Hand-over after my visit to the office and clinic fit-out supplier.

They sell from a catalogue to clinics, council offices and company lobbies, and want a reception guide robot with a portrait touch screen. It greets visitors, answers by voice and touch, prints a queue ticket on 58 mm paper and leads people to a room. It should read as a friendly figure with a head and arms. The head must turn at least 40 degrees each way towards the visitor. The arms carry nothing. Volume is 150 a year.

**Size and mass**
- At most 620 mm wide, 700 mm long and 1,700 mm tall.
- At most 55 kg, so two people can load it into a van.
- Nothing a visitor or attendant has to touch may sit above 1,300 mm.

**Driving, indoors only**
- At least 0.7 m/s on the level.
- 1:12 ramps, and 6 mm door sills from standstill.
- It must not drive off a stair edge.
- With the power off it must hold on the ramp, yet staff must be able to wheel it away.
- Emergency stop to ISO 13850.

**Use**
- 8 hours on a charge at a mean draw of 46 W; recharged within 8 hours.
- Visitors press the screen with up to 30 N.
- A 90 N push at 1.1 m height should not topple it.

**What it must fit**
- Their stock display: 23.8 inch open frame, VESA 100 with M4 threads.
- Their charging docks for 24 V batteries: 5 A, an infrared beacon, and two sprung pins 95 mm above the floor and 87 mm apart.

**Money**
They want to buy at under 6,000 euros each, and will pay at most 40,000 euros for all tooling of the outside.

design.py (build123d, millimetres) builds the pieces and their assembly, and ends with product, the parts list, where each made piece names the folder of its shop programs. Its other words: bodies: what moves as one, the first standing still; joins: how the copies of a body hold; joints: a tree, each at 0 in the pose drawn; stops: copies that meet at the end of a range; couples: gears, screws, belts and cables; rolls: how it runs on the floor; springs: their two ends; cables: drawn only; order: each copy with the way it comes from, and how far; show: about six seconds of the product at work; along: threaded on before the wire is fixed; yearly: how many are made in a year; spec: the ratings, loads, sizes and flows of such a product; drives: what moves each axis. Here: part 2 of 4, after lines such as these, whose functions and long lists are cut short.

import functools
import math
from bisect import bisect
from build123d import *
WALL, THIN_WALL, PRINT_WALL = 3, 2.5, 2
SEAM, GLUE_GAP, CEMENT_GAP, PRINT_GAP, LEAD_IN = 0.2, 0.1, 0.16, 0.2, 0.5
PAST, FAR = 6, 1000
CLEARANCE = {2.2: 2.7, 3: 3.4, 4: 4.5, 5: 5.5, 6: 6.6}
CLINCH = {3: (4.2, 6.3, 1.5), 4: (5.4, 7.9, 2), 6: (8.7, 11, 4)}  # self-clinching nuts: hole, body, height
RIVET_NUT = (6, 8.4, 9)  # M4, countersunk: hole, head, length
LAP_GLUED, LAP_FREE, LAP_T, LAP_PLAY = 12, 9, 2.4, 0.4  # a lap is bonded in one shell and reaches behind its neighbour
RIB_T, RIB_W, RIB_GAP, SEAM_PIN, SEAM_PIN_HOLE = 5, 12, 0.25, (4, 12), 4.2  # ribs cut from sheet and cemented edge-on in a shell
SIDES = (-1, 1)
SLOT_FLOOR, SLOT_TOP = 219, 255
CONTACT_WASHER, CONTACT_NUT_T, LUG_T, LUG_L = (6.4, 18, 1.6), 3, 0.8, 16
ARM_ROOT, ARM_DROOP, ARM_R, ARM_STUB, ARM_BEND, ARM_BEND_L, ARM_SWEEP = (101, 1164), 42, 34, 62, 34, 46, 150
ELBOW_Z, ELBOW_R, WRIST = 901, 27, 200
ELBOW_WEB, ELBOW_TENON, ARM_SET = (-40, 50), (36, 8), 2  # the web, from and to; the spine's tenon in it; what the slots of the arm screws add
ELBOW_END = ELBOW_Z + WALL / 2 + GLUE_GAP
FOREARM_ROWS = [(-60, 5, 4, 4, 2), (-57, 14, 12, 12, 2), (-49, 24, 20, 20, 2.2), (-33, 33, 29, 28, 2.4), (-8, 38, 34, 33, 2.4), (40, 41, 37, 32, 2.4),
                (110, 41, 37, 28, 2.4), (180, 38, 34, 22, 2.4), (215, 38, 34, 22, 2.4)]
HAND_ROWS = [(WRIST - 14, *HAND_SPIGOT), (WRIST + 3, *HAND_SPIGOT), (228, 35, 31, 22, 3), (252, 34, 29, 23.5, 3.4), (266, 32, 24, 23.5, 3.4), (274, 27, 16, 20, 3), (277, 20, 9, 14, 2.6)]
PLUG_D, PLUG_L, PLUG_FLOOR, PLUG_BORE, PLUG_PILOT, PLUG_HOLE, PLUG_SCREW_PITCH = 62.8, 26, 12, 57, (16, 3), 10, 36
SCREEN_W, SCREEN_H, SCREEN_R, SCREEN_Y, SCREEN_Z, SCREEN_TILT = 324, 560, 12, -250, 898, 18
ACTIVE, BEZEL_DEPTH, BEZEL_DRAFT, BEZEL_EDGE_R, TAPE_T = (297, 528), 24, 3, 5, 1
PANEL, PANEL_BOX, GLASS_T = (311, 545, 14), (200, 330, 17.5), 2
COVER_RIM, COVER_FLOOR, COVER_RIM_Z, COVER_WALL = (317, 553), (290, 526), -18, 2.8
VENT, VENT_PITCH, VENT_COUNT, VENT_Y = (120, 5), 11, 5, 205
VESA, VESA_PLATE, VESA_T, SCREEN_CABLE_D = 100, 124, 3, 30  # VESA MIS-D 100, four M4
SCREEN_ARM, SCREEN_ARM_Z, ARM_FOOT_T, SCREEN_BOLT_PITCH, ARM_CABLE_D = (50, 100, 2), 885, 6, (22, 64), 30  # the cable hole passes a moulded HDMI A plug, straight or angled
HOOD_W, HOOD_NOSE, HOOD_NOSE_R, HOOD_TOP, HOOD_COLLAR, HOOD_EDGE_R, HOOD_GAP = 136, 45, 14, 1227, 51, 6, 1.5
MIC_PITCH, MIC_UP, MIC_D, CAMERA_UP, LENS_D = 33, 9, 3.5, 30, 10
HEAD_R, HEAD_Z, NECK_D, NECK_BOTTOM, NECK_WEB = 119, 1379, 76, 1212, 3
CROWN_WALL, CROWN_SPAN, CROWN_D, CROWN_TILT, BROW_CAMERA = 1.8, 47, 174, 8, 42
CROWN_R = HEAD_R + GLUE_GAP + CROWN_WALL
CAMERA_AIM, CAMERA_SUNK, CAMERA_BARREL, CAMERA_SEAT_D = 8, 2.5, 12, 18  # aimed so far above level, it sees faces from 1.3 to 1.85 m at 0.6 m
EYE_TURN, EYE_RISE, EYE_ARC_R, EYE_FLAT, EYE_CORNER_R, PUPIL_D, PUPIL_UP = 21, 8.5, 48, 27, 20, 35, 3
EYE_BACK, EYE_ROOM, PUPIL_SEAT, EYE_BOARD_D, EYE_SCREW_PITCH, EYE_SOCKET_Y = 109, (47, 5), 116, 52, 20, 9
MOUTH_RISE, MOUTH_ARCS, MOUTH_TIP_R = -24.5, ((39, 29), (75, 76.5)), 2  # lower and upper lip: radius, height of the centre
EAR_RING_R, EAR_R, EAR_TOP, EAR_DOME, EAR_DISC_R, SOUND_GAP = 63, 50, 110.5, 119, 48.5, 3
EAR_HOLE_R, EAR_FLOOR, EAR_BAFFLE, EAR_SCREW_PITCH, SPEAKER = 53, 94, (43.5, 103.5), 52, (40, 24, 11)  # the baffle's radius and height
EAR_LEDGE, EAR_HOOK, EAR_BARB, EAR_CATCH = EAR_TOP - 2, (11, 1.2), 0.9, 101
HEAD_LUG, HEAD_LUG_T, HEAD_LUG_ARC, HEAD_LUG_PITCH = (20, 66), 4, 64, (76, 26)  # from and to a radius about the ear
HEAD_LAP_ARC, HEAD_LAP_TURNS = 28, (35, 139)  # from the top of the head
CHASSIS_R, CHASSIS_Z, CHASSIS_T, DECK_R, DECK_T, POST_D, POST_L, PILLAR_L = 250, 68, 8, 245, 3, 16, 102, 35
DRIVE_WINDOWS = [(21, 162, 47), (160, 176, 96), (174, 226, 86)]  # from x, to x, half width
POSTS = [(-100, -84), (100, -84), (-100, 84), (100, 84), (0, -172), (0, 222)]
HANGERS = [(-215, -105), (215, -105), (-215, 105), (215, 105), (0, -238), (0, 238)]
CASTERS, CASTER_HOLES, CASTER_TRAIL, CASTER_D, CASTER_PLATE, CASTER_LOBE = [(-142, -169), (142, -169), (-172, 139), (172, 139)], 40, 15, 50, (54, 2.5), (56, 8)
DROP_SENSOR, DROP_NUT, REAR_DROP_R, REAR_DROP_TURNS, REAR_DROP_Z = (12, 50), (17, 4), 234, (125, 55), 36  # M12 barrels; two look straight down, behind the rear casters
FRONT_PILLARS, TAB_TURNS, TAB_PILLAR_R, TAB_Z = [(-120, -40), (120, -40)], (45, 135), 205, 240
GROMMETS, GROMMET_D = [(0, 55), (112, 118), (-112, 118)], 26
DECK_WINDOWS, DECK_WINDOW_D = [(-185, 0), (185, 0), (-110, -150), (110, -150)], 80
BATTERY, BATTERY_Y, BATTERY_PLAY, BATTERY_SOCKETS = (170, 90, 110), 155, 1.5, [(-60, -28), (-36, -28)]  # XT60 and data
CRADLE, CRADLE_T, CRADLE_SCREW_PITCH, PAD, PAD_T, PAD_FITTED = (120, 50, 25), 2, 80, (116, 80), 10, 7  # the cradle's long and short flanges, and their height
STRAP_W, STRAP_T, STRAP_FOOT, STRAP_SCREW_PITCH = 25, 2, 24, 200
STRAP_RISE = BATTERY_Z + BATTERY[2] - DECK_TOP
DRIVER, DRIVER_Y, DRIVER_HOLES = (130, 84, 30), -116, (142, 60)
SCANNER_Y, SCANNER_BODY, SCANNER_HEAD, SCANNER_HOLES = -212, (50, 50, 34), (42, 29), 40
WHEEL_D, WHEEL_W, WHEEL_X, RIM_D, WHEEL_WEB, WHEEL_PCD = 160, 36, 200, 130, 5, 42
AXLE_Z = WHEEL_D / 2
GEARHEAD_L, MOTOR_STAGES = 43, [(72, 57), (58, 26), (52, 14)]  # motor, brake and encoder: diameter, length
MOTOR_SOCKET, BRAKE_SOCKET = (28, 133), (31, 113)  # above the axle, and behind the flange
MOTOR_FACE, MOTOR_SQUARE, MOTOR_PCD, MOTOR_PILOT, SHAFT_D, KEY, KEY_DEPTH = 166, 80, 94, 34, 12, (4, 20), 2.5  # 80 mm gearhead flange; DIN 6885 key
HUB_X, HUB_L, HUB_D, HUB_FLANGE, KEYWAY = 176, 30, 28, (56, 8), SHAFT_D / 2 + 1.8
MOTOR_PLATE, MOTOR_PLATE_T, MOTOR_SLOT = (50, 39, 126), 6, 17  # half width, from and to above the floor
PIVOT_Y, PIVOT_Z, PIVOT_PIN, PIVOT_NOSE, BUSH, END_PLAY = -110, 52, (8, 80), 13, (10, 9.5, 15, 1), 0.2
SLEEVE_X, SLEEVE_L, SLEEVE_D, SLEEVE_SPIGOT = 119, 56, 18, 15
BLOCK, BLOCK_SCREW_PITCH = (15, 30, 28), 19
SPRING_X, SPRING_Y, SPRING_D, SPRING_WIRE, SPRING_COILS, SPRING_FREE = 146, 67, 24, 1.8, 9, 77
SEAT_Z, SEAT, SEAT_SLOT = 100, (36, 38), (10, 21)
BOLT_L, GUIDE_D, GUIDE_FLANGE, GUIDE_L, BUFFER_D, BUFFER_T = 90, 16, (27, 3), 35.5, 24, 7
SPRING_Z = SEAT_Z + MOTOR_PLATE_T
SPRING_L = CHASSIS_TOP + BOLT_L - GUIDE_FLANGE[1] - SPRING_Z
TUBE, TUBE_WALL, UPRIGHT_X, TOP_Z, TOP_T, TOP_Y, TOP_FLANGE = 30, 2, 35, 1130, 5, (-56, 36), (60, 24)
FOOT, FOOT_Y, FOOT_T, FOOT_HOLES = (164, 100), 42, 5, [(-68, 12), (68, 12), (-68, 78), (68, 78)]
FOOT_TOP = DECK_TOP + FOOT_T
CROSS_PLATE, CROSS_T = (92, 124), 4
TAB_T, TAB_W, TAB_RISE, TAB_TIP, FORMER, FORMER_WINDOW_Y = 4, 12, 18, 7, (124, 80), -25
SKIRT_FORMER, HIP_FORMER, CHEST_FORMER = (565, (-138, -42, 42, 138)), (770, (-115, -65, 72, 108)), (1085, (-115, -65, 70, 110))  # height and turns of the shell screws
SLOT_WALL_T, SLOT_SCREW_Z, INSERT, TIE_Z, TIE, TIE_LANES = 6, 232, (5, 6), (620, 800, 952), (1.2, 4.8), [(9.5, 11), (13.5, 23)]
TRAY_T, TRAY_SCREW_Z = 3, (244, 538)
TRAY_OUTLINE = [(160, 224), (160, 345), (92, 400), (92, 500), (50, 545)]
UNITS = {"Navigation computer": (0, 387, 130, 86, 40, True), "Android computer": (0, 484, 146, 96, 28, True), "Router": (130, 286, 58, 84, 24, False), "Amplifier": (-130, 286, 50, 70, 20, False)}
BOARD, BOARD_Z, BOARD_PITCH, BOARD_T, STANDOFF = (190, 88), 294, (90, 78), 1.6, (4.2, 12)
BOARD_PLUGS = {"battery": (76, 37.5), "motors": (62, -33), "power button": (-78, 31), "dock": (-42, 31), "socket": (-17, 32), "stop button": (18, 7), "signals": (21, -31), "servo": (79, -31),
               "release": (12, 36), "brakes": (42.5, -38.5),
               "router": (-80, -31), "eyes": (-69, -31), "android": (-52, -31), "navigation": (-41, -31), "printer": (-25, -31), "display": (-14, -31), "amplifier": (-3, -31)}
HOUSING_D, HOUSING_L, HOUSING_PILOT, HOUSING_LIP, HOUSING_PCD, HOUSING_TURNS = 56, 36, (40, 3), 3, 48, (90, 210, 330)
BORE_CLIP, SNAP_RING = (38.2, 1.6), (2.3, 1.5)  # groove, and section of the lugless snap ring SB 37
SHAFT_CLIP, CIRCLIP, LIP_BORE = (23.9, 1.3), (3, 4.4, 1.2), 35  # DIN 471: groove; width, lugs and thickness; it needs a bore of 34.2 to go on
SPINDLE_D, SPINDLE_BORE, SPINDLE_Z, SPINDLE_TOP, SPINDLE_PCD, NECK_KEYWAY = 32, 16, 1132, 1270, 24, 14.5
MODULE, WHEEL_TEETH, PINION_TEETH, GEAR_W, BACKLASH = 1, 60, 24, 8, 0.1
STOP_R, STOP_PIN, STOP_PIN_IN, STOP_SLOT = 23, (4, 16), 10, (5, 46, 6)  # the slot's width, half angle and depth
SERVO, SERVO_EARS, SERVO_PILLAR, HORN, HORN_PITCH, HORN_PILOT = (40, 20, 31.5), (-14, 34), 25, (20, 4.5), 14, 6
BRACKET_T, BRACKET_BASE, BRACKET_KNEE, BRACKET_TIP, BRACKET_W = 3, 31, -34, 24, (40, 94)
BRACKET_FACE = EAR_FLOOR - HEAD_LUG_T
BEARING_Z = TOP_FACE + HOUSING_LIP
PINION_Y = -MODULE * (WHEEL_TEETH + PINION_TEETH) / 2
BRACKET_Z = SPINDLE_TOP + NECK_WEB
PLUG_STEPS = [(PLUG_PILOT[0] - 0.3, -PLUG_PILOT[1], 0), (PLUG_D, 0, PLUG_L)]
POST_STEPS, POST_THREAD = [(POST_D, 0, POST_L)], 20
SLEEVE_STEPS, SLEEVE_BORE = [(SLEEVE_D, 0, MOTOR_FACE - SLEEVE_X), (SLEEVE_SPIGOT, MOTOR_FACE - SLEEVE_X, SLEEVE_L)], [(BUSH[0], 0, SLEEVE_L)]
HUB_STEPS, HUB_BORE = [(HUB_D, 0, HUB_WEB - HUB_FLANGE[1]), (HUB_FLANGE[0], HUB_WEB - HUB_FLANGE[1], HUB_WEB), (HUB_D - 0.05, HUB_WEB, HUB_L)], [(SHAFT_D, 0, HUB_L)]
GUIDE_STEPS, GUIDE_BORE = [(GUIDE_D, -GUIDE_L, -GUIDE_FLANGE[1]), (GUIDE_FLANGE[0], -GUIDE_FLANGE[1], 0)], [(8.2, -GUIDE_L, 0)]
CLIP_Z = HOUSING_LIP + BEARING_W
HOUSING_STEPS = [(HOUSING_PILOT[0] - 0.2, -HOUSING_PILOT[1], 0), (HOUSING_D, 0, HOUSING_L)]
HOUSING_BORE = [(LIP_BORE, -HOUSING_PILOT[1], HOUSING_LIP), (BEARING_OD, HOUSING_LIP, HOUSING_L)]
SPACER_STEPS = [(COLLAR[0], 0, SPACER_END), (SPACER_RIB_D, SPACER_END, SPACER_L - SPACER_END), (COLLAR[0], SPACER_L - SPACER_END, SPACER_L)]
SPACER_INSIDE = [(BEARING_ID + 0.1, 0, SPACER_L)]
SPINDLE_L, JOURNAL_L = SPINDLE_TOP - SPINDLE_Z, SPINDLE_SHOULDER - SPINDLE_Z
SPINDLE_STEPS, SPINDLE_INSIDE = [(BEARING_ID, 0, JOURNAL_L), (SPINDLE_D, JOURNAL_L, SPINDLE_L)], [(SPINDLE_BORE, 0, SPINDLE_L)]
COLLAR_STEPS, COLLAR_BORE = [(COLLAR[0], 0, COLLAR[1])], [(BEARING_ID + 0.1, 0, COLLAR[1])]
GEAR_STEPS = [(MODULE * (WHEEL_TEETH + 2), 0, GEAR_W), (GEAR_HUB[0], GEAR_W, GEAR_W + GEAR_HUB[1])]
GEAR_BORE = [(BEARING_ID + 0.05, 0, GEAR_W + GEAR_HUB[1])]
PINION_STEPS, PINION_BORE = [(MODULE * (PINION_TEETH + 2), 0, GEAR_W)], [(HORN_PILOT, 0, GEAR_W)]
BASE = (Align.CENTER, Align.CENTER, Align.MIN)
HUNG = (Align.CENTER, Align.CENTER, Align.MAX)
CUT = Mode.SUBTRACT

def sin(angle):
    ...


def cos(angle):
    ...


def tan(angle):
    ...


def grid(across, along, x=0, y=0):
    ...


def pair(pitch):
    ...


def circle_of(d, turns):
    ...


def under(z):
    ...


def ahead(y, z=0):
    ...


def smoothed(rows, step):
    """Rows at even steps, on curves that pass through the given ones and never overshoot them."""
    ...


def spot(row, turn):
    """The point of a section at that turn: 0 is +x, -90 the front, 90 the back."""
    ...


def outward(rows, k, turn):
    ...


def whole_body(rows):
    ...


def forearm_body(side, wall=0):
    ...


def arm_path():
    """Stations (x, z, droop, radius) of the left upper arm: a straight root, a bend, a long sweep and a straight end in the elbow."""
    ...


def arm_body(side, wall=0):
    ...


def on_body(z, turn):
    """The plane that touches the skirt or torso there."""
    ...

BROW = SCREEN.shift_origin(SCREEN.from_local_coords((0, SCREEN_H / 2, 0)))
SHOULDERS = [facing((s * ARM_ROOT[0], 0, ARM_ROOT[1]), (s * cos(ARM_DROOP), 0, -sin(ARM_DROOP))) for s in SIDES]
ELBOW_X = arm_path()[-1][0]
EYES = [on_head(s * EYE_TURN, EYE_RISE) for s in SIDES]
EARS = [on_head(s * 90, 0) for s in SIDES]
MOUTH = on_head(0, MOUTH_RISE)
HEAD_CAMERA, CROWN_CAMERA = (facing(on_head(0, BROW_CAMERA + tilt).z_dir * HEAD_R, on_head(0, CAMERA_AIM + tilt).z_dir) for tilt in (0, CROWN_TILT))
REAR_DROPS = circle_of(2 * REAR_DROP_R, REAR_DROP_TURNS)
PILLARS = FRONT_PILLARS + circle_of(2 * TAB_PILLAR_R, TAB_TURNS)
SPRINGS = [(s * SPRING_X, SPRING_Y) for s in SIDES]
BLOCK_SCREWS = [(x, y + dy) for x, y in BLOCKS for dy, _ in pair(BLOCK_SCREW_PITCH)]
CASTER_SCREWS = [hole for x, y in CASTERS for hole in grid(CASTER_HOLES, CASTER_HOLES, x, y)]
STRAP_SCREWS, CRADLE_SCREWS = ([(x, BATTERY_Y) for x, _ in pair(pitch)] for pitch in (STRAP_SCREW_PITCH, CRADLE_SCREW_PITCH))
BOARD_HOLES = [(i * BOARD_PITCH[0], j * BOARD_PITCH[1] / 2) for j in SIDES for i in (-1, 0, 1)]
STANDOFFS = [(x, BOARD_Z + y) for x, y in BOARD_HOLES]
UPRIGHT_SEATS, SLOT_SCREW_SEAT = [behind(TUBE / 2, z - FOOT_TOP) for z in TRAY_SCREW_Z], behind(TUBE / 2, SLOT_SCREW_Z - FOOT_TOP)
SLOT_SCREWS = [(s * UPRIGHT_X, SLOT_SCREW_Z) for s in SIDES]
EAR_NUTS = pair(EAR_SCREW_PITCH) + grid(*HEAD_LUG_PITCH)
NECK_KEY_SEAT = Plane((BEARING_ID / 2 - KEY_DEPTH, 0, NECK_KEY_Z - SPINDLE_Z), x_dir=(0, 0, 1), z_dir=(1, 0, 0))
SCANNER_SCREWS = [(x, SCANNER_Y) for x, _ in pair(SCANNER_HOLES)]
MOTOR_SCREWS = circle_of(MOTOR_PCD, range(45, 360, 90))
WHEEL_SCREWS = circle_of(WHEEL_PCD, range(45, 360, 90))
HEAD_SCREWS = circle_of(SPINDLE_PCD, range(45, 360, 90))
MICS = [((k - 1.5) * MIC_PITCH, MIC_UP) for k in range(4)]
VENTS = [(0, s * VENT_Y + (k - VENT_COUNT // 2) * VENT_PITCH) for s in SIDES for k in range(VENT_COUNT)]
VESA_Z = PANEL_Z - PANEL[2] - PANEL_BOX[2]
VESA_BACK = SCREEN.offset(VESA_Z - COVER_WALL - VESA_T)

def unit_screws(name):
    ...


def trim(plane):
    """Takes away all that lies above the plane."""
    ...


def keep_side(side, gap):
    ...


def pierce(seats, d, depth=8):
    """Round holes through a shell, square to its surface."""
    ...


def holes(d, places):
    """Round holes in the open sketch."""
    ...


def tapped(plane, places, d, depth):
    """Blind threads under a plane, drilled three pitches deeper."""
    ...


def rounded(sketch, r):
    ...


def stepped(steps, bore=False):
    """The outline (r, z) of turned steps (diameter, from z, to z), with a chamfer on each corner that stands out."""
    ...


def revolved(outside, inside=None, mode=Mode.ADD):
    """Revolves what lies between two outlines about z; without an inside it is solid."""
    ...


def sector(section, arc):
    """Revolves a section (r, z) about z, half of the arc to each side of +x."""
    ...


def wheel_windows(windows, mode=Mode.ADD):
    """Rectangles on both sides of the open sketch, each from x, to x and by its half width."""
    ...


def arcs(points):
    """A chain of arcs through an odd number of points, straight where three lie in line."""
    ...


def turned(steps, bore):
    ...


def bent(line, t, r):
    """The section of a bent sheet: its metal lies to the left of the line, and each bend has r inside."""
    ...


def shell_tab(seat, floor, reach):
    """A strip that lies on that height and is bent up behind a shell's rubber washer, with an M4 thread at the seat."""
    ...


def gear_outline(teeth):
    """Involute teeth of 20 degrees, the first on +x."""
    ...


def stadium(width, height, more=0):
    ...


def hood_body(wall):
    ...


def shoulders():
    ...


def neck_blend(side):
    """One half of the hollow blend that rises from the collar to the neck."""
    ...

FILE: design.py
def make_chest_hood():
    # It ends beside the neck, and comes off with the torso's front
    with BuildPart() as part:
        add(hood_body(0))
        add(hood_body(PRINT_WALL), mode=CUT)
        add(neck_blend(-1))
        trim(Plane(BROW.from_local_coords((0, HOOD_GAP, 0)), z_dir=-BROW.y_dir))
        add(shoulders(), mode=CUT)
        pierce([(0, 0, HOOD_TOP)], NECK_D + 2)
        with BuildSketch(BROW):
            with Locations(*MICS):
                Circle(MIC_D / 2)
            with Locations((0, CAMERA_UP)):
                Circle(LENS_D / 2 + GLUE_GAP)
        extrude(amount=-2 * PRINT_WALL, mode=CUT)
    return part.part


# ---------------------------------------------------------------- arms

def upper_arm_half(side):
    # The left arm's front half is the right arm's back half, but a formed one needs two halves
    with BuildPart() as part:
        add(arm_body(side))
        add(arm_body(side, THIN_WALL), mode=CUT)
        keep_side(side, CEMENT_GAP / 2)
        trim(-SHOULDERS[1])
        trim(under(ELBOW_END))
    return part.part


def make_upper_arm_a():
    return upper_arm_half(-1)


def make_upper_arm_b():
    return upper_arm_half(1)


def make_arm_spine():
    # Both halves of the upper arm are cemented on its edges; its ends clock the arm in the plug's slot and the forearm by the web's
    beside = lambda x, z, droop, r, s: (x + s * (r - THIN_WALL - RIB_GAP) * sin(droop), z + s * (r - THIN_WALL - RIB_GAP) * cos(droop))
    root = SHOULDERS[1].offset(PLUG_FLOOR + GLUE_GAP).origin
    curved = [station for station in arm_path() if ARM_DROOP < station[2] < 90]
    width, length = ELBOW_TENON
    with BuildPart() as part:
        with BuildSketch():
            with BuildLine():
                starts = [beside(root.X, root.Z, ARM_DROOP, ARM_R, s) for s in SIDES]
                Line(*starts)
                for s, start in zip(SIDES, starts):
                    edge = [beside(*station, s) for station in curved]
                    Line(start, edge[0])
                    arcs(edge)
                    Polyline(edge[-1], beside(ELBOW_X, ELBOW_END, 90, ELBOW_R, s), (ELBOW_X + s * width / 2, ELBOW_END), (ELBOW_X + s * width / 2, ELBOW_END - length + 1),
                             (ELBOW_X + s * (width / 2 - 1), ELBOW_END - length))
                Line(*((ELBOW_X + s * (width / 2 - 1), ELBOW_END - length) for s in SIDES))
            make_face()
        extrude(amount=RIB_T, dir=(0, 0, 1))
    return part.part


def elbow_seat(hand):
    """The top of a forearm, where the upper arm enters; hand is 1 on the left."""
    return Plane((hand * (FOREARM_ROWS[4][1] - 3), 0, 0), x_dir=(0, 1, 0), z_dir=(hand, 0, 0))


def forearm_half(side, hand):
    with BuildPart() as part:
        add(forearm_body(side))
        add(forearm_body(side, THIN_WALL), mode=CUT)
        keep_side(side, CEMENT_GAP / 2)
        trim(Plane.XY.offset(WRIST))
        pierce([elbow_seat(hand)], 2 * (ELBOW_R + GLUE_GAP), 30)
    return part.part


def make_left_forearm_outer():
    return forearm_half(-1, 1)


def make_left_forearm_inner():
    return forearm_half(1, 1)


def make_right_forearm_outer():
    return forearm_half(-1, -1)


def make_right_forearm_inner():
    return forearm_half(1, -1)


def make_elbow_web():
    # Cemented across the forearm; the upper arm ends on it, and the spine's tenon passes through
    fine = [row for row in smoothed(FOREARM_ROWS, 2) if ELBOW_WEB[0] <= row[0] <= ELBOW_WEB[1]]
    marks = [round(k * (len(fine) - 1) / 10) for k in range(11)]
    edges = [[tuple(spot(fine[k], 90 * s) - outward(fine, k, 90 * s) * (THIN_WALL + GLUE_GAP))[1:] for k in marks] for s in SIDES]
    with BuildPart() as part:
        with BuildSketch():
            with BuildLine():
                for edge in edges:
                    arcs(edge)
                for k in (0, -1):
                    Line(edges[0][k], edges[1][k])
            make_face()
            Rectangle(ELBOW_TENON[0] + CEMENT_GAP, RIB_T + CEMENT_GAP, mode=CUT)
        extrude(amount=WALL)
    return part.part


def make_hand():
    room = [(HAND_ROWS[0][0] - 2, *HAND_ROWS[0][1:]), *HAND_ROWS[1:4], *((s - PRINT_WALL, *rest) for s, *rest in HAND_ROWS[4:])]
    with BuildPart() as part:
        add(whole_body(smoothed(HAND_ROWS, 6)))
        add(whole_body(smoothed([(s, *(v - PRINT_WALL for v in sizes), n) for s, *sizes, n in room], 6)), mode=CUT)
    return part.part


def plug_slot():
    with BuildSketch() as outline:
        SlotOverall(PLUG_D + 4 * RIB_T, RIB_T + 2 * GLUE_GAP, rotation=90)
    return outline.sketch


def make_arm_plug():
    with BuildPart() as part:
        revolved(stepped(PLUG_STEPS))
        revolved([(PLUG_BORE / 2, PLUG_FLOOR), *stepped([(PLUG_BORE, PLUG_FLOOR, PLUG_L)], True)[2:]], mode=CUT)
        extrude(Plane.XY.offset(PLUG_FLOOR) * plug_slot(), PLUG_L, mode=CUT)
        pierce([(0, 0, 0)], PLUG_HOLE, PLUG_L)
        pierce([(*p, 0) for p in pair(PLUG_SCREW_PITCH)], 5, PLUG_L)
    return part.part


# ---------------------------------------------------------------- screen

@functools.cache
def bezel_body(wall=0):
    with BuildPart() as part:
        for depth in (wall, BEZEL_DEPTH + PAST + bool(wall)):
            less = wall + (BEZEL_DEPTH - depth) * tan(BEZEL_DRAFT)
            with BuildSketch(Plane.XY.offset(-depth)):
                RectangleRounded(SCREEN_W - 2 * less, SCREEN_H - 2 * less, SCREEN_R - less)
        loft(ruled=True)
        fillet(part.edges().group_by(Axis.Z)[-1], BEZEL_EDGE_R - wall)
    return part.part


def bezel_window():
    with BuildSketch() as outline:
        RectangleRounded(*ACTIVE, 3.5)
    return outline.sketch


def make_bezel():
    with BuildPart() as part:
        add(bezel_body())
        add(bezel_body(THIN_WALL), mode=CUT)
        trim(under(-BEZEL_DEPTH))
        extrude(bezel_window(), -2 * THIN_WALL, mode=CUT)
    return part.part


def make_screen_tape():
    with BuildPart() as part:
        with BuildSketch():
            RectangleRounded(*PANEL[:2], 4)
            RectangleRounded(ACTIVE[0] + 2, ACTIVE[1] + 2, 2, mode=CUT)
        extrude(amount=TAPE_T)
    return part.part


@functools.cache
def cover_body(wall=0):
    floor = VESA_Z - COVER_WALL
    slope = (COVER_RIM[0] - COVER_FLOOR[0]) / 2 / (COVER_RIM_Z - floor)
    with BuildPart() as part:
        for z in (floor + wall, COVER_RIM_Z + PAST + bool(wall)):
            more = (z - floor) * slope - wall * math.hypot(1, slope)
            with BuildSketch(Plane.XY.offset(z)):
                RectangleRounded(COVER_FLOOR[0] + 2 * more, COVER_FLOOR[1] + 2 * more, 16 + more)
        loft(ruled=True)
        fillet(part.edges().group_by(Axis.Z)[0], 10 - wall)
    return part.part


def make_screen_cover():
    with BuildPart() as part:
        add(cover_body())
        add(cover_body(COVER_WALL), mode=CUT)
        trim(Plane.XY.offset(COVER_RIM_Z))
        with BuildSketch():
            Circle(SCREEN_CABLE_D / 2)
            with Locations(*grid(VESA, VESA)):
                Circle(CLEARANCE[4] / 2)
            with Locations(*VENTS):
                SlotOverall(*VENT)
        extrude(amount=2 * VESA_Z, mode=CUT)
    return part.part


def make_vesa_plate():
    with BuildPart() as part:
        with BuildSketch():
            RectangleRounded(VESA_PLATE, VESA_PLATE, 8)
            holes(CLEARANCE[4], grid(VESA, VESA))
            holes(SCREEN_CABLE_D, [(0, 0)])
        extrude(amount=VESA_T)
    return part.part


def make_screen_arm():
    width, height, wall = SCREEN_ARM
    with BuildPart() as part:
        with BuildSketch(ahead(-CROSS_T - ARM_FOOT_T, SCREEN_ARM_Z)):
            RectangleRounded(width, height, 2 * wall)
            RectangleRounded(width - 2 * wall, height - 2 * wall, wall, mode=CUT)
        extrude(amount=-SCREEN_Y)
        trim(VESA_BACK)
    return part.part


def make_screen_arm_foot():
    with BuildPart() as part:
        with BuildSketch():
            RectangleRounded(*SCREEN_ARM[:2], 2 * SCREEN_ARM[2])
            holes(6, grid(*SCREEN_BOLT_PITCH))
            holes(ARM_CABLE_D, [(0, 0)])
        extrude(amount=ARM_FOOT_T)
    return part.part


# ---------------------------------------------------------------- head

def ball(r, wall=0):
    """A ball with its poles at the ears, hollow if it has a wall."""
    with BuildPart() as part:
        Sphere(r, rotation=(0, 90, 0))
        if wall:
            Sphere(r - wall, rotation=(0, 90, 0), mode=CUT)
    return part.part


def eye_outline(more=0):
    with BuildSketch() as outline:
        for k, centre in enumerate(circle_of(2 * (EYE_ARC_R - EYE_FLAT), (90, 210, 330))):
            with Locations(centre):
                Circle(EYE_ARC_R + more, mode=Mode.INTERSECT if k else Mode.ADD)
        fillet(outline.vertices().sort_by_distance((0, 0))[-3:], EYE_CORNER_R + more)
    return outline.sketch


def mouth_outline(more=0):
    (lower, lower_y), (upper, upper_y) = MOUTH_ARCS
    with BuildSketch() as outline:
        with Locations((0, lower_y)):
            Circle(lower + more)
        with Locations((0, upper_y)):
            Circle(upper - more, mode=CUT)
        rounded(outline, MOUTH_TIP_R + more)
    return outline.sketch


def head_half(side):
    with BuildPart() as part:
        add(ball(HEAD_R, THIN_WALL))
        keep_side(side, SEAM / 2)
        pierce([(0, 0, -HEAD_R)], NECK_D + 2 * PRINT_GAP, 20)
        pierce([ear.offset(HEAD_R) for ear in EARS], 2 * EAR_HOLE_R, 25)
    return part.part


def make_face_shell():
    with BuildPart() as part:
        add(head_half(-1))
        for eye in EYES:
            extrude(eye * eye_outline(), HEAD_R + 1, mode=CUT)
        extrude(MOUTH * mouth_outline(), HEAD_R + 1, mode=CUT)
        pierce([HEAD_CAMERA], LENS_D + 2 * PRINT_GAP, CAMERA_BARREL)
    return part.part


def make_head_back():
    return head_half(1)


def on_ball(r, gap):
    """The point (r, z) that lies so far inside the head's shells."""
    return r, math.sqrt((HEAD_R - THIN_WALL - gap) ** 2 - r * r)


def make_head_lug():
    # Cemented in a half of the head beside the ear's hole, and screwed to the bracket through that hole
    inner, outer = HEAD_LUG
    riser = EAR_HOLE_R + PRINT_GAP
    with BuildSketch() as section:
        with BuildLine():
            Polyline(on_ball(riser, GLUE_GAP), (riser, EAR_FLOOR), (inner, EAR_FLOOR), (inner, BRACKET_FACE), (outer, BRACKET_FACE), on_ball(outer, GLUE_GAP))
            ThreePointArc(*(on_ball(r, GLUE_GAP) for r in (outer, (outer + riser) / 2, riser)))
        make_face()
    with BuildPart() as part:
        sector(section.sketch, HEAD_LUG_ARC)
        pierce([(*p, EAR_FLOOR) for p in EAR_NUTS], CLEARANCE[3])
    return part.part


def make_head_lap():
    # Cemented in one half of the head, it reaches across the seam, which is its z = 0
    inside = lambda z, gap: on_ball(z, gap)[::-1]
    back = LAP_T + LAP_PLAY
    with BuildSketch() as section:
        with BuildLine():
            ThreePointArc(*(inside(z, GLUE_GAP) for z in (-LAP_GLUED, -LAP_GLUED / 2, -1)))
            Line(inside(-1, GLUE_GAP), inside(0, LAP_PLAY))
            ThreePointArc(*(inside(z, LAP_PLAY) for z in (0, LAP_FREE / 2, LAP_FREE - 2)))
            Polyline(inside(LAP_FREE - 2, LAP_PLAY), inside(LAP_FREE, LAP_PLAY + 1), inside(LAP_FREE, back))
            ThreePointArc(*(inside(z, back) for z in (LAP_FREE, 0, -LAP_GLUED)))
            Line(inside(-LAP_GLUED, back), inside(-LAP_GLUED, GLUE_GAP))
        make_face()
    with BuildPart() as part:
        sector(section.sketch, HEAD_LAP_ARC)
    return part.part


def make_camera_seat():
    # Cemented behind the forehead, it aims the camera at the visitor
    with BuildPart() as part:
        add(ring(LENS_D + 2 * GLUE_GAP, CAMERA_SEAT_D, 2 * CAMERA_BARREL, -CAMERA_SUNK - CAMERA_BARREL))
        add(HEAD_CAMERA.to_local_coords(ball(HEAD_R - THIN_WALL - GLUE_GAP)), mode=Mode.INTERSECT)
    return part.part


def make_crown():
    with BuildPart() as part:
        Sphere(CROWN_R)
        Sphere(CROWN_R - CROWN_WALL, mode=CUT)
        trim(under(CROWN_R * cos(CROWN_SPAN)))
        Cylinder(CROWN_D / 2, FAR, mode=Mode.INTERSECT)
        pierce([CROWN_CAMERA], LENS_D + 2 * PRINT_GAP, CAMERA_BARREL)
    return part.part


def lens(outline, back):
    """A lens that fills its window in the face, with a flange to bond behind it."""
    with BuildPart() as flange:
        extrude(Plane.XY.offset(back) * outline(3), HEAD_R)
        add(ball(HEAD_R - THIN_WALL - GLUE_GAP), mode=Mode.INTERSECT)
    with BuildPart() as part:
        extrude(Plane.XY.offset(back) * outline(-PRINT_GAP), HEAD_R)
        add(ball(HEAD_R), mode=Mode.INTERSECT)
        add(flange.part)
    return part.part


def make_eye_light():
    with BuildPart() as part:
        add(lens(eye_outline, EYE_BACK))
        with BuildSketch(Plane.XY.offset(EYE_BACK)):
            Circle(EYE_ROOM[0] / 2)
            holes(5.5, pair(EYE_SCREW_PITCH))
            with Locations(*pair(EYE_SCREW_PITCH)):
                Circle(0.9)
        extrude(amount=EYE_ROOM[1], mode=CUT)
        pierce([(*p, EYE_BACK) for p in pair(EYE_SCREW_PITCH)], 1.8, 5.7)
        with Locations((0, PUPIL_UP, PUPIL_SEAT)):
            Cylinder(PUPIL_D / 2 + PRINT_GAP, 5, align=BASE, mode=CUT)
    return part.part


def make_pupil():
    with BuildPart() as part:
        with BuildSketch(Plane.XZ):
            with BuildLine():
                Polyline((0, 4), (0, 0), (PUPIL_D / 2, 0), (PUPIL_D / 2, 2))
                TangentArc((0, 4), (PUPIL_D / 2, 2), tangent=(1, 0))
            make_face()
        revolve(axis=Axis.Z)
    return part.part


def make_mouth():
    return lens(mouth_outline, EYE_BACK + 0.5)


def make_eye_board():
    with BuildPart() as part:
        with BuildSketch():
            Circle(EYE_BOARD_D / 2)
            holes(CLEARANCE[2.2], pair(EYE_SCREW_PITCH))
        extrude(amount=BOARD_T)
    return part.part


def make_ear_ring():
    # Its seat laps both halves of the head, and its floor is the loudspeaker's baffle: the closed head is the box behind the cone
    seat = lambda r: (r, math.sqrt((HEAD_R + GLUE_GAP / 2) ** 2 - r * r))
    spigot, rim, mouth = EAR_HOLE_R - PRINT_GAP, (EAR_RING_R, seat(EAR_RING_R)[1] + 1.5), EAR_DISC_R + SOUND_GAP
    (baffle_r, baffle), magnet = EAR_BAFFLE, SPEAKER[1] / 2 + 1
    with BuildPart() as part:
        with BuildSketch(Plane.XZ):
            with BuildLine():
                Polyline(seat(spigot), (spigot, EAR_FLOOR), (baffle_r, EAR_FLOOR), (baffle_r, baffle - THIN_WALL), (magnet, baffle - THIN_WALL), (magnet, baffle),
                         (baffle_r + PRINT_WALL, baffle), (baffle_r + PRINT_WALL, EAR_FLOOR + PRINT_WALL), (EAR_R, EAR_FLOOR + PRINT_WALL),
                         (EAR_R, EAR_LEDGE - SOUND_GAP), (mouth, EAR_LEDGE), (mouth, EAR_TOP), (spigot, EAR_TOP))
                TangentArc((spigot, EAR_TOP), rim, tangent=(1, -0.3))
                Line(rim, seat(EAR_RING_R))
                ThreePointArc(seat(EAR_RING_R), seat(EAR_RING_R - 5), seat(spigot))
            make_face()
        revolve(axis=Axis.Z)
        for place in pair(EAR_SCREW_PITCH):
            rod(8, EAR_FLOOR, baffle, place)
            rod(CLEARANCE[3], EAR_FLOOR, baffle, place, CUT)
        with Locations((0, 0, EAR_FLOOR)):
            with PolarLocations(EAR_R - 1.5, 3, 30):
                Box(7, 5, EAR_LEDGE - EAR_FLOOR, align=BASE)
        with Locations((0, 0, EAR_CATCH)):  # blind pockets for the disc's hooks
            with PolarLocations(EAR_R, 3, 90):
                Box(2.4, EAR_HOOK[0] + 1, 4.5, align=HUNG, mode=CUT)
    return part.part


def make_ear_disc():
    # Three hooks hold it, and a blade in the gap lets them go. The sound leaves by that gap: 830 mm2, against 900 of cone
    r, rim, ledge = EAR_R - PRINT_GAP, EAR_DISC_R, EAR_CATCH - GLUE_GAP
    width, t = EAR_HOOK
    with BuildPart() as hooks:
        revolved([(r - 0.3, ledge - 3.5), (r + EAR_BARB, ledge - 0.8), (r + EAR_BARB, ledge - 0.3), (r + EAR_BARB - 0.3, ledge), (r, ledge), (r, EAR_TOP - 0.8)],
                 [(r - t, ledge - 3.5), (r - t, EAR_LEDGE + 0.2), (rim - 1, EAR_LEDGE + 0.2), (rim - 1, EAR_TOP - 0.8)])
        with BuildSketch():
            with PolarLocations(r, 3, 90):
                Rectangle(10, width)
        extrude(amount=HEAD_R, mode=Mode.INTERSECT)
    with BuildPart() as part:
        with BuildSketch(Plane.XZ):
            with BuildLine():
                TangentArc((0, EAR_DOME), (rim, EAR_TOP), tangent=(1, 0))
                Polyline((rim, EAR_TOP), (rim, EAR_LEDGE), (rim - 2, EAR_LEDGE), (rim - 2, EAR_TOP - 1))
                TangentArc((0, EAR_DOME - 1.8), (rim - 2, EAR_TOP - 1), tangent=(1, 0))
                Line((0, EAR_DOME - 1.8), (0, EAR_DOME))
            make_face()
        revolve(axis=Axis.Z)
        add(hooks.part)
    return part.part


def make_head_bracket():
    # Each pad takes four screws from the lugs of the two half shells, and two from the ear ring
    base, (narrow, wide) = BRACKET_Z - HEAD_Z, BRACKET_W
    side = [(BRACKET_BASE, base), (BRACKET_FACE, BRACKET_KNEE), (BRACKET_FACE, BRACKET_TIP)]
    with BuildPart() as part:
        extrude(Plane.XZ * bent([*((-x, z) for x, z in side[::-1]), *side], BRACKET_T, BRACKET_T), narrow / 2, both=True)
        for ear in EARS:
            with BuildSketch(ear.offset(BRACKET_FACE)):
                RectangleRounded(wide, 2 * BRACKET_TIP, 8)
            extrude(amount=-BRACKET_T)
        with BuildSketch(EARS[0]):
            Circle(SPEAKER[1] / 2 + 1)
            with Locations(*EAR_NUTS):
                Circle(CLINCH[3][0] / 2)
        extrude(amount=HEAD_R, both=True, mode=CUT)
        pierce([(0, 0, base)], SPINDLE_BORE)
        pierce([(*p, base) for p in HEAD_SCREWS], CLEARANCE[3])
    return part.part


def make_neck_sleeve():
    with BuildPart() as part:
        Cylinder(NECK_D / 2, BRACKET_Z - NECK_BOTTOM, align=HUNG)
        fillet(part.edges().sort_by(Axis.Z)[-1], 1.5)
        with Locations((0, 0, -NECK_WEB)):
            Cylinder(NECK_D / 2 - PRINT_WALL, FAR, align=HUNG, mode=CUT)
            Cylinder(SPINDLE_D / 2 + PRINT_WALL, 4, align=HUNG)
            Cylinder(SPINDLE_D / 2 + PRINT_GAP, 4, align=HUNG, mode=CUT)
        pierce([(0, 0, 0)], SPINDLE_BORE)
        pierce([(*p, 0) for p in HEAD_SCREWS], CLEARANCE[3], NECK_WEB)
    return part.part

# ---------------------------------------------------------------- chassis and drive units

def make_chassis():
    with BuildPart() as part:
        with BuildSketch() as plate:
            Circle(CHASSIS_R)
            with Locations(*CASTERS):
                RectangleRounded(CASTER_LOBE[0], *CASTER_LOBE)
            fillet([v for v in plate.vertices() if abs(v.center().length - CHASSIS_R) < 0.01 and abs(v.Y) > 1], CASTER_LOBE[1])
            wheel_windows(DRIVE_WINDOWS, CUT)
            fillet([v for wire in plate.face().inner_wires() for v in wire.vertices()], 4)
            holes(DROP_SENSOR[0] + 0.5, REAR_DROPS)
            holes(CLEARANCE[6], POSTS)
            holes(6, SPRINGS)
            holes(5, CASTER_SCREWS + BLOCK_SCREWS)
            holes(4, HANGERS + CRADLE_SCREWS + grid(*DRIVER_HOLES, 0, DRIVER_Y))
        extrude(amount=CHASSIS_T)
    return part.part


def make_deck():
    with BuildPart() as part:
        with BuildSketch():
            Circle(DECK_R)
            holes(DECK_WINDOW_D, DECK_WINDOWS)
            holes(GROMMET_D, GROMMETS)
            holes(CLINCH[6][0], FOOT_HOLES)
            holes(CLEARANCE[6], POSTS)
            holes(CLEARANCE[3], SCANNER_SCREWS)
            holes(CLINCH[4][0], PILLARS + STRAP_SCREWS)
            with Locations((0, BATTERY_Y)):
                RectangleRounded(*(size + 2 * BATTERY_PLAY for size in BATTERY[:2]), 4, mode=CUT)
        extrude(amount=DECK_T)
    return part.part


def make_post():
    with BuildPart() as part:
        revolved(stepped(POST_STEPS))
        for end in (under(0), Plane.XY.offset(POST_L)):
            tapped(end, [(0, 0)], 6, POST_THREAD)
    return part.part


def make_battery_cradle():
    # The battery drops into it through the deck, and lifts out at the service hatch
    long, short, height = CRADLE
    with BuildPart() as part:
        for plane, size, width in ((Plane.YZ, BATTERY[1], long), (Plane.XZ, BATTERY[0], short)):
            half = (size + BATTERY_PLAY) / 2 + CRADLE_T
            extrude(plane * bent([(-half, height), (-half, 0), (half, 0), (half, height)], CRADLE_T, CRADLE_T), width / 2, both=True)
        pierce([(*p, 0) for p in pair(CRADLE_SCREW_PITCH)], CLEARANCE[4])
    return part.part


def make_battery_pad():
    with BuildPart() as part:
        with BuildSketch():
            RectangleRounded(*PAD, 5)
            holes(12, pair(CRADLE_SCREW_PITCH))
        extrude(amount=PAD_T)
    return part.part


def make_battery_strap():
    # Screwed to the deck, it presses the battery down on its pad
    half = (BATTERY[0] + BATTERY_PLAY) / 2
    side = [(half, STRAP_RISE), (half, 0), (half + STRAP_FOOT, 0)]
    with BuildPart() as part:
        extrude(Plane.XZ * bent([*((-x, z) for x, z in side[::-1]), *side], STRAP_T, STRAP_T), STRAP_W / 2, both=True)
        pierce([(*p, 0) for p in pair(STRAP_SCREW_PITCH)], CLEARANCE[4])
    return part.part


def make_power_board():
    with BuildPart() as part:
        with BuildSketch():
            Rectangle(*BOARD)
            holes(3.2, BOARD_HOLES)
            with Locations(BOARD_PLUGS["dock"]):
                holes(3, [(x, -3) for x, _ in pair(12.3)])  # pegs of the Mega-Fit socket
        extrude(amount=BOARD_T)
    return part.part


def make_motor_plate():
    # The trailing arm: its nose passes under the chassis to the pivot, and its tail over it to the spring. Its origin is the axle
    half, low, high = MOTOR_PLATE
    nose, tail = PIVOT_Y - PIVOT_NOSE, SPRING_Y + SEAT[1] / 2 + 4
    outline = [(nose, low), (half, low), (half, SEAT_Z - 12), (tail, SEAT_Z - 4), (tail, SPRING_Z + 4), (half, high), (-half, high), (-half, PIVOT_Z + PIVOT_NOSE), (nose, PIVOT_Z + PIVOT_NOSE)]
    with BuildPart() as part:
        with BuildSketch() as plate:
            Polygon(*((y, z - AXLE_Z) for y, z in outline), align=None)
            rounded(plate, 6)
            holes(MOTOR_PILOT + 0.3, [(0, 0)])
            Rectangle(MOTOR_SLOT, FAR, align=(Align.CENTER, Align.MAX), mode=CUT)  # the shaft drops through it when the motor is changed
            holes(CLEARANCE[6], MOTOR_SCREWS)
            holes(SLEEVE_SPIGOT + 0.2, [(PIVOT_Y, PIVOT_Z - AXLE_Z)])
        extrude(amount=MOTOR_PLATE_T)
    return part.part


def make_pivot_sleeve():
    # Its shoulder squares it to the motor plate; the bore is reamed after welding
    return turned(SLEEVE_STEPS, SLEEVE_BORE)


def make_spring_seat():
    # The shoulder screw passes through its slot
    with BuildPart() as part:
        with BuildSketch() as plate:
            with Locations((MOTOR_FACE - SPRING_X - SEAT[0] / 2, 0)):
                Rectangle(*SEAT)
            fillet(plate.vertices().group_by(Axis.X)[0], 6)
            SlotOverall(*SEAT_SLOT[::-1], rotation=90, mode=CUT)
        extrude(amount=MOTOR_PLATE_T)
    return part.part


def make_pivot_block():
    # It hangs under the chassis
    with BuildPart() as part:
        Box(*BLOCK, align=HUNG)
        pierce([Plane((0, 0, PIVOT_Z - CHASSIS_Z), z_dir=(1, 0, 0))], PIVOT_PIN[0], BLOCK[0])
        pierce([(0, 0, -BLOCK[2])], 4, PIVOT_Z - CHASSIS_Z + BLOCK[2])  # for the set screw that holds the pin
        pierce([(0, y, 0) for y, _ in pair(BLOCK_SCREW_PITCH)], CLEARANCE[5], BLOCK[2])
    return part.part


def make_wheel_hub():
    with BuildPart() as part:
        add(turned(HUB_STEPS, HUB_BORE))
        with BuildSketch():
            Rectangle(KEYWAY, KEY[0], align=(Align.MIN, Align.CENTER))  # keyway to DIN 6885
            with Locations(*WHEEL_SCREWS):
                Circle(5 / 2)
        extrude(amount=HUB_L, mode=CUT)
    return part.part


def make_spring():
    with BuildPart() as part:
        Cylinder(SPRING_D / 2, SPRING_L, align=BASE)
        Cylinder(SPRING_D / 2 - SPRING_WIRE, SPRING_L, align=BASE, mode=CUT)
    return part.part


def make_spring_guide():
    # Its flange seats the spring, and its tip backs the buffer that stops the wheel's rise
    return turned(GUIDE_STEPS, GUIDE_BORE)


# ---------------------------------------------------------------- column

def make_column_foot():
    with BuildPart() as part:
        with BuildSketch():
            with Locations((0, FOOT_Y)):
                RectangleRounded(*FOOT, 8)
            holes(CLEARANCE[6], FOOT_HOLES)
            holes(GROMMET_D + 10, GROMMETS[:1])
            holes(8, [(s * UPRIGHT_X, TUBE / 2) for s in SIDES])  # vents of the uprights
        extrude(amount=FOOT_T)
    return part.part


def make_upright():
    with BuildPart() as part:
        with BuildSketch():
            RectangleRounded(TUBE, TUBE, 2 * TUBE_WALL)
            RectangleRounded(TUBE - 2 * TUBE_WALL, TUBE - 2 * TUBE_WALL, TUBE_WALL, mode=CUT)
        extrude(amount=TOP_Z - FOOT_TOP)
        with Locations(*UPRIGHT_SEATS):
            CounterSinkHole(RIVET_NUT[0] / 2, RIVET_NUT[1] / 2, 2 * TUBE_WALL, 90)
        pierce([SLOT_SCREW_SEAT], CLEARANCE[4], TUBE + 1)
    return part.part


def former(z, turns):
    """A plate round both uprights, with an arm to each shell screw; the welding fixture holds it by these threads."""
    floor, window = z - TAB_RISE, (2 * UPRIGHT_X + TUBE + 0.2, TUBE + 0.1 - FORMER_WINDOW_Y)
    middle = (0, FORMER_WINDOW_Y + window[1] / 2)
    with BuildPart() as part:
        with BuildSketch(Plane.XY.offset(floor)):
            with Locations(middle):
                RectangleRounded(*FORMER, 6)
        extrude(amount=TAB_T)
        for turn in turns:
            seat = on_body(z, turn)
            add(shell_tab(seat, floor, math.hypot(seat.origin.X, seat.origin.Y) - 28))
        with BuildSketch(Plane.XY.offset(floor)):
            with Locations(middle):
                RectangleRounded(*window, 3)
        extrude(amount=TAB_T, mode=CUT)
    return part.part


def make_skirt_former():
    return former(*SKIRT_FORMER)


def make_hip_former():
    return former(*HIP_FORMER)


def make_chest_former():
    return former(*CHEST_FORMER)


def make_skirt_tab():
    seat = on_body(TAB_Z, 0)
    with BuildPart() as part:
        add(shell_tab(seat, SLOT_FLOOR, seat.origin.X - TAB_PILLAR_R + 7))
        pierce([(TAB_PILLAR_R, 0, SLOT_FLOOR)], CLEARANCE[4])
    return part.part


def make_cross_plate():
    with BuildPart() as part:
        with BuildSketch():
            RectangleRounded(*CROSS_PLATE, 6)
            holes(CLEARANCE[6], grid(*SCREEN_BOLT_PITCH))
            holes(ARM_CABLE_D, [(0, 0)])
        extrude(amount=CROSS_T)
    return part.part


def make_shoulder_plate():
    (front, back), (width, tip) = TOP_Y, TOP_FLANGE
    knee = ARM_ROOT[0] - (ARM_ROOT[1] - TOP_Z) * tan(ARM_DROOP)
    side = [(knee, TOP_Z), (ARM_ROOT[0] + tip * sin(ARM_DROOP), ARM_ROOT[1] + tip * cos(ARM_DROOP))]
    with BuildPart() as part:
        extrude(Plane.XZ * bent([*((-x, z) for x, z in side[::-1]), *side], TOP_T, TOP_T), width / 2, both=True)
        with BuildSketch(Plane.XY.offset(TOP_Z)):
            with Locations((0, (front + back) / 2)):
                RectangleRounded(2 * UPRIGHT_X + TUBE + 12, back - front, 5)
        extrude(amount=TOP_T)
        pierce([(0, 0, TOP_Z)], HOUSING_PILOT[0])
        pierce([(*p, TOP_Z) for p in circle_of(HOUSING_PCD, HOUSING_TURNS)], CLEARANCE[4])
        pierce([(x, PINION_Y, TOP_Z) for x in SERVO_EARS], 3)
        pierce(SHOULDERS, PLUG_PILOT[0])
        with BuildSketch(*SHOULDERS):  # the slots turn an arm 3 degrees each way, which sets its hand 9 mm in or out
            with Locations(*pair(PLUG_SCREW_PITCH)):
                SlotOverall(CLEARANCE[5] + ARM_SET, CLEARANCE[5], rotation=90)
        extrude(amount=-TOP_T, mode=CUT)
    return part.part


def make_tray():
    with BuildPart() as part:
        with BuildSketch() as plate:
            Polygon(*TRAY_OUTLINE, *((-x, z) for x, z in TRAY_OUTLINE[::-1]), align=None)
            rounded(plate, 8)
            holes(CLEARANCE[4], [(s * UPRIGHT_X, z) for s in SIDES for z in TRAY_SCREW_Z])
            holes(CLINCH[4][0], [(-x, z) for name in UNITS for x, z in unit_screws(name)])
            holes(STANDOFF[0], STANDOFFS)
            holes(CLEARANCE[4], SLOT_SCREWS)
        extrude(amount=TRAY_T)
    return part.part


# ---------------------------------------------------------------- neck drive

def make_neck_housing():
    with BuildPart() as part:
        add(turned(HOUSING_STEPS, HOUSING_BORE))
        with Locations((0, 0, CLIP_Z)):
            Cylinder(BORE_CLIP[0] / 2, BORE_CLIP[1], align=BASE, mode=CUT)
        tapped(under(0), [(x, -y) for x, y in circle_of(HOUSING_PCD, HOUSING_TURNS)], 4, 10)
        pierce([(STOP_R, 0, HOUSING_L)], STOP_PIN[0], STOP_PIN_IN + 1)
    return part.part


def make_bearing_spacer():
    # It stands between the inner rings; its rib centres it in the housing until the spindle has passed through
    return turned(SPACER_STEPS, SPACER_INSIDE)


def make_spindle_collar():
    # It carries the gear, and so the head, on the upper bearing's inner ring
    return turned(COLLAR_STEPS, COLLAR_BORE)


def make_spindle():
    with BuildPart() as part:
        add(turned(SPINDLE_STEPS, SPINDLE_INSIDE))
        groove = BEARING_Z - SPINDLE_Z
        revolved([(SPINDLE_D, groove - SHAFT_CLIP[1]), (SPINDLE_D, groove)], [(SHAFT_CLIP[0] / 2, groove - SHAFT_CLIP[1]), (SHAFT_CLIP[0] / 2, groove)], CUT)
        extrude(NECK_KEY_SEAT * stadium(KEY[1], KEY[0]), KEY[0], mode=CUT)  # DIN 6885 key, a small one since the spindle is hollow
        tapped(Plane.XY.offset(SPINDLE_L), HEAD_SCREWS, 3, 9)
    return part.part


def stop_slot():
    with BuildSketch() as outline:
        SlotArc(Edge.make_three_point_arc(*circle_of(2 * STOP_R, (-STOP_SLOT[1], 0, STOP_SLOT[1]))), STOP_SLOT[0])
    return outline.sketch


def toothed(steps, bore, teeth):
    with BuildPart() as part:
        add(turned(steps, bore))
        with BuildSketch() as gaps:
            Circle(MODULE * teeth)
            add(gear_outline(teeth), mode=CUT)
        extrude(gaps.sketch, GEAR_W, mode=CUT)
    return part.part


def make_neck_wheel():
    with BuildPart() as part:
        add(toothed(GEAR_STEPS, GEAR_BORE, WHEEL_TEETH))
        extrude(stop_slot(), STOP_SLOT[2], dir=(0, 0, 1), mode=CUT)  # blind, so that the pin can't work out
        with BuildSketch():
            Rectangle(NECK_KEYWAY, KEY[0], align=(Align.MIN, Align.CENTER))
        extrude(amount=FAR, both=True, mode=CUT)
    return part.part


def make_neck_pinion():
    with BuildPart() as part:
        add(toothed(PINION_STEPS, PINION_BORE, PINION_TEETH))
        pierce([(*p, 0) for p in pair(HORN_PITCH)], CLEARANCE[3], GEAR_W)
    return part.part


# ---------------------------------------------------------------- bought parts, to their catalogue sizes

def rod(d, z0, z1, at=(0, 0), mode=Mode.ADD):
    with Locations((*at, z0)):
        Cylinder(d / 2, z1 - z0, align=BASE, mode=mode)


def slab(size, z0, z1, r=0, at=(0, 0), mode=Mode.ADD):
    with BuildSketch(Plane.XY.offset(z0)) as outline:
        with Locations(at):
            RectangleRounded(*size[:2], r) if r else Rectangle(*size[:2])
    extrude(outline.sketch, z1 - z0, mode=mode)


def hexagon(flats, z0, z1, mode=Mode.ADD):
    with BuildSketch(Plane.XY.offset(z0)) as outline:
        RegularPolygon(flats / 2, 6, major_radius=False)
    extrude(outline.sketch, z1 - z0, mode=mode)


def ring(bore, outside, height, z=0):
    with BuildPart() as part:
        rod(outside, z, z + height)
        rod(bore, z, z + height, mode=CUT)
    return part.part


@functools.cache
def cap_screw(d, length):
    head, key = {3: (5.5, 2.5), 4: (7, 3), 5: (8.5, 4), 6: (10, 5)}[d]
    with BuildPart() as part:
        rod(d, -length, 0)
        rod(head, 0, d)
        hexagon(key, 0.45 * d, d, CUT)
    return part.part


@functools.cache
def button_screw(d, length):
    head, key = {3: (5.7, 2), 4: (7.6, 2.5), 5: (9.5, 3), 6: (10.5, 4)}[d]
    with BuildPart() as part:
        revolved([(d / 2, -length), (d / 2, 0), (head / 2, 0), (head / 2, 0.1 * d), (0.38 * head, 0.36 * d), (0.62 * key, 0.55 * d)])
        hexagon(key, 0.22 * d, d, CUT)
    return part.part


def make_flanged_screw():
    with BuildPart() as part:
        revolved([(2, -8), (2, 0), (4.7, 0), (4.7, 0.8), (3.4, 0.8), (2.8, 1.6), (1.6, 2.2)])
        hexagon(2.5, 0.9, 4, CUT)
    return part.part


def make_tapping_screw():
    with BuildPart() as part:
        revolved([(0.2, -6.5), (1.1, -4.7), (1.1, 0), (2.1, 0), (2.1, 1), (1.4, 1.8)])
    return part.part


def dowel(d, length):
    with BuildPart() as part:
        revolved([(0.4 * d, 0), (d / 2, d / 10), (d / 2, length - d / 10), (0.4 * d, length)])
    return part.part


def nut(d, flats, height):
    with BuildPart() as part:
        hexagon(flats, 0, height)
        rod(d, 0, height, mode=CUT)
    return part.part


def pillar(d, length):
    """A male-female hexagon pillar, its stud below z = 0."""
    with BuildPart() as part:
        hexagon(1.5 * d + 1, 0, length)
        rod(d, -1.5 * d, 0)
        rod(d, length - min(2.5 * d, length - 2), length, mode=CUT)
    return part.part


def clinch_nut(d):
    hole, body, height = CLINCH[d]
    with BuildPart() as part:
        revolved([(hole / 2, -0.9), (hole / 2, 0), (body / 2, 0), (body / 2, height)], [(d / 2, -0.9), (d / 2, height)])
    return part.part


def make_rivet_nut():
    # Drawn without the bulge that setting raises behind the wall
    hole, head, length = RIVET_NUT
    with BuildPart() as part:
        revolved([(hole / 2, -length), (hole / 2, (hole - head) / 2), (head / 2, 0)], [(2, -length), (2, -3), (2.2, -3), (2.2, 0)])
    return part.part


def make_contact_lug():
    with BuildPart() as part:
        add(ring(6.4, 12, LUG_T))
        slab((LUG_L - 5, 3), 0, LUG_T, at=(LUG_L / 2 + 2.5, 0))
        with Locations(Plane.YZ.offset(LUG_L)):
            with Locations((0, 2.2)):
                Cylinder(2, 7, align=HUNG)
    return part.part


def make_cable_tie():
    """A band round an upright and the leads beside it, with its head outward."""
    (t, width), r = TIE, 1.55
    inner, outer = UPRIGHT_X - TUBE / 2 + 1.5, UPRIGHT_X + TUBE / 2 - 1.5
    with BuildPart() as part:
        for reach, mode in ((r + t, Mode.ADD), (r, CUT)):
            with BuildSketch():
                Polygon(*TIE_LANES[::-1], (inner, 1.5), (outer, 1.5), (outer, TUBE - 1.5), (inner, TUBE - 1.5), align=None)
                offset(amount=reach)
            extrude(amount=width / 2, both=True, mode=mode)
        slab((5, 6), -width / 2, width / 2, 1, (outer + r + 3, TUBE / 2))
    return part.part


def make_shoulder_screw():
    with BuildPart() as part:
        rod(13, 0, 5.5)
        rod(7.97, -BOLT_L, 0)
        rod(6, -BOLT_L - 11, -BOLT_L)
        hexagon(4, 2.5, 5.5, CUT)
    return part.part


def make_bush():
    d, length, flange, t = BUSH
    with BuildPart() as part:
        revolved([(d / 2, t - length), (d / 2, 0), (flange / 2, 0), (flange / 2, t)], [(PIVOT_PIN[0] / 2 + 0.03, t - length), (PIVOT_PIN[0] / 2 + 0.03, t)])
    return part.part


def grommet(d, t):
    r = d / 2
    with BuildPart() as part:
        revolved([(r + 1, -2), (r + 2.5, 0), (r, 0), (r, t), (r + 2.5, t), (r + 1, t + 2)], [(r - 2, -2), (r - 2, t + 2)])
    return part.part


def make_snap_ring():
    (groove, _), (width, t) = BORE_CLIP, SNAP_RING
    with BuildPart() as part:
        add(ring(groove - 2 * width, groove, t))
        slab((groove, 8), 0, t, at=(groove / 2, 0), mode=CUT)
    return part.part


def make_circlip():
    r, (width, lugs, t) = SHAFT_CLIP[0] / 2, CIRCLIP
    with BuildPart() as part:
        with BuildSketch():
            Circle(r + lugs)
            Rectangle(FAR, 12, align=(Align.MIN, Align.CENTER), mode=Mode.INTERSECT)
            with Locations((-width / 4, 0)):
                Circle(r + 0.75 * width)
            Circle(r, mode=CUT)
            Rectangle(FAR, 2, align=(Align.MIN, Align.CENTER), mode=CUT)
            holes(2, circle_of(2 * r + lugs, (-14, 14)))
        extrude(amount=t)
    return part.part


def make_gearmotor():
    with BuildPart() as part:
        slab((MOTOR_SQUARE, MOTOR_SQUARE), -GEARHEAD_L, 0, 6)
        z = -GEARHEAD_L
        for d, length in MOTOR_STAGES:
            rod(d, z - length, z)
            z -= length
        for (up, back), width in ((MOTOR_SOCKET, 18), (BRAKE_SOCKET, 8)):  # keyed sockets
            slab((width, 12), -back - 5, -back + 5, 1, (0, up))
        rod(MOTOR_PILOT, 0, 2)
        rod(15.05, -20, 2, mode=CUT)
        for p in MOTOR_SCREWS:
            rod(6, -15, 0, p, CUT)
    return part.part


KEY_Z, SHAFT_END = HUB_X - MOTOR_FACE + HUB_L / 2, HUB_X - MOTOR_FACE + HUB_L - 0.5
KEY_SEAT = Plane((SHAFT_D / 2 - KEY_DEPTH, 0, KEY_Z), x_dir=(0, 0, 1), z_dir=(1, 0, 0))


def make_key():
    with BuildPart() as part:
        extrude(stadium(KEY[1], KEY[0] - 0.02), KEY[0])
    return part.part


def make_motor_shaft():
    with BuildPart() as part:
        rod(15, -20, HUB_X - MOTOR_FACE)
        rod(SHAFT_D - 0.02, 0, SHAFT_END)
        rod(5, SHAFT_END - 12.5, SHAFT_END, mode=CUT)
        extrude(KEY_SEAT * stadium(KEY[1], KEY[0]), KEY[0], mode=CUT)
    return part.part


def make_wheel():
    with BuildPart() as part:
        add(ring(RIM_D - 8, RIM_D, WHEEL_W, -WHEEL_W / 2))
        with BuildSketch():
            Circle(RIM_D / 2 - 2)
            holes(HUB_D + 0.05, [(0, 0)])
            holes(CLEARANCE[5], WHEEL_SCREWS)
            holes(24, circle_of(88, range(0, 360, 45)))  # the motor's screws are reached through these
        extrude(amount=WHEEL_WEB)
    return part.part


def make_tyre():
    with BuildPart() as part:
        add(ring(RIM_D, WHEEL_D, WHEEL_W, -WHEEL_W / 2))
        fillet(part.edges().filter_by(GeomType.CIRCLE).sort_by(SortBy.RADIUS)[-2:], 10)
    return part.part


CASTER_AXLE = Plane((0, CASTER_TRAIL, CASTER_D / 2 - CHASSIS_Z), x_dir=(0, 1, 0), z_dir=(1, 0, 0))


def make_caster_plate():
    side, t = CASTER_PLATE
    with BuildPart() as part:
        slab((side, side), -t, 0, 6)
        rod(38, -8, -t)
        rod(8, -14, -8)
        rod(14, -14, -12.05)
        for p in grid(CASTER_HOLES, CASTER_HOLES):
            rod(CLEARANCE[5], -t, 0, p, CUT)
    return part.part


def make_caster_fork():
    axle = CASTER_AXLE.origin
    with BuildPart() as part:
        rod(36, -12, -8)
        with BuildSketch(Plane.YZ) as cheek:
            Polygon((-12, -11), (axle.Y - 7, axle.Z - 8), (axle.Y + 12, axle.Z - 8), (12, -11), align=None)
            fillet(cheek.vertices().group_by(Axis.Y)[0], 7)
        extrude(amount=13, both=True)
        slab((20.4, 100), -CHASSIS_Z, -12, mode=CUT)
        rod(8.05, -12, -8, mode=CUT)
        with Locations(CASTER_AXLE):
            Cylinder(4, 28)
    return part.part


def make_caster_wheel():
    with BuildPart() as part:
        add(ring(8.05, CASTER_D, 20, -10))
        fillet(part.edges().filter_by(GeomType.CIRCLE).sort_by(SortBy.RADIUS)[-2:], 5)
    return part.part


def make_battery():
    with BuildPart() as part:
        Box(*BATTERY, align=BASE)
        fillet(part.edges(), 5)
        for place, size in zip(BATTERY_SOCKETS, ((16, 9), (10, 6))):
            slab(size, BATTERY[2], BATTERY[2] + 6, 1, place)
    return part.part


def make_motor_driver():
    with BuildPart() as part:
        slab((DRIVER_HOLES[0] + 12, DRIVER[1]), 0, 3, 4)
        slab(DRIVER, 3, DRIVER[2], 3)
        for x in (-45, -12, 12, 45):  # sockets: right motor, supply, bus, left motor
            slab((18, 12), DRIVER[2], DRIVER[2] + 6, 1, (x, DRIVER[1] / 2 - 10))
        for p in grid(*DRIVER_HOLES):
            rod(CLEARANCE[4], 0, 3, p, CUT)
    return part.part


def make_scanner():
    with BuildPart() as part:
        slab(SCANNER_BODY, 0, SCANNER_BODY[2], 5)
        rod(SCANNER_HEAD[0], SCANNER_BODY[2], SCANNER_BODY[2] + SCANNER_HEAD[1])
        fillet(part.edges().sort_by(Axis.Z)[-1], 3)
        slab((10, 12), 10, 20, 1, (14, SCANNER_BODY[1] / 2))  # socket
        for p in pair(SCANNER_HOLES):
            rod(3, 0, 6.5, p, CUT)
    return part.part
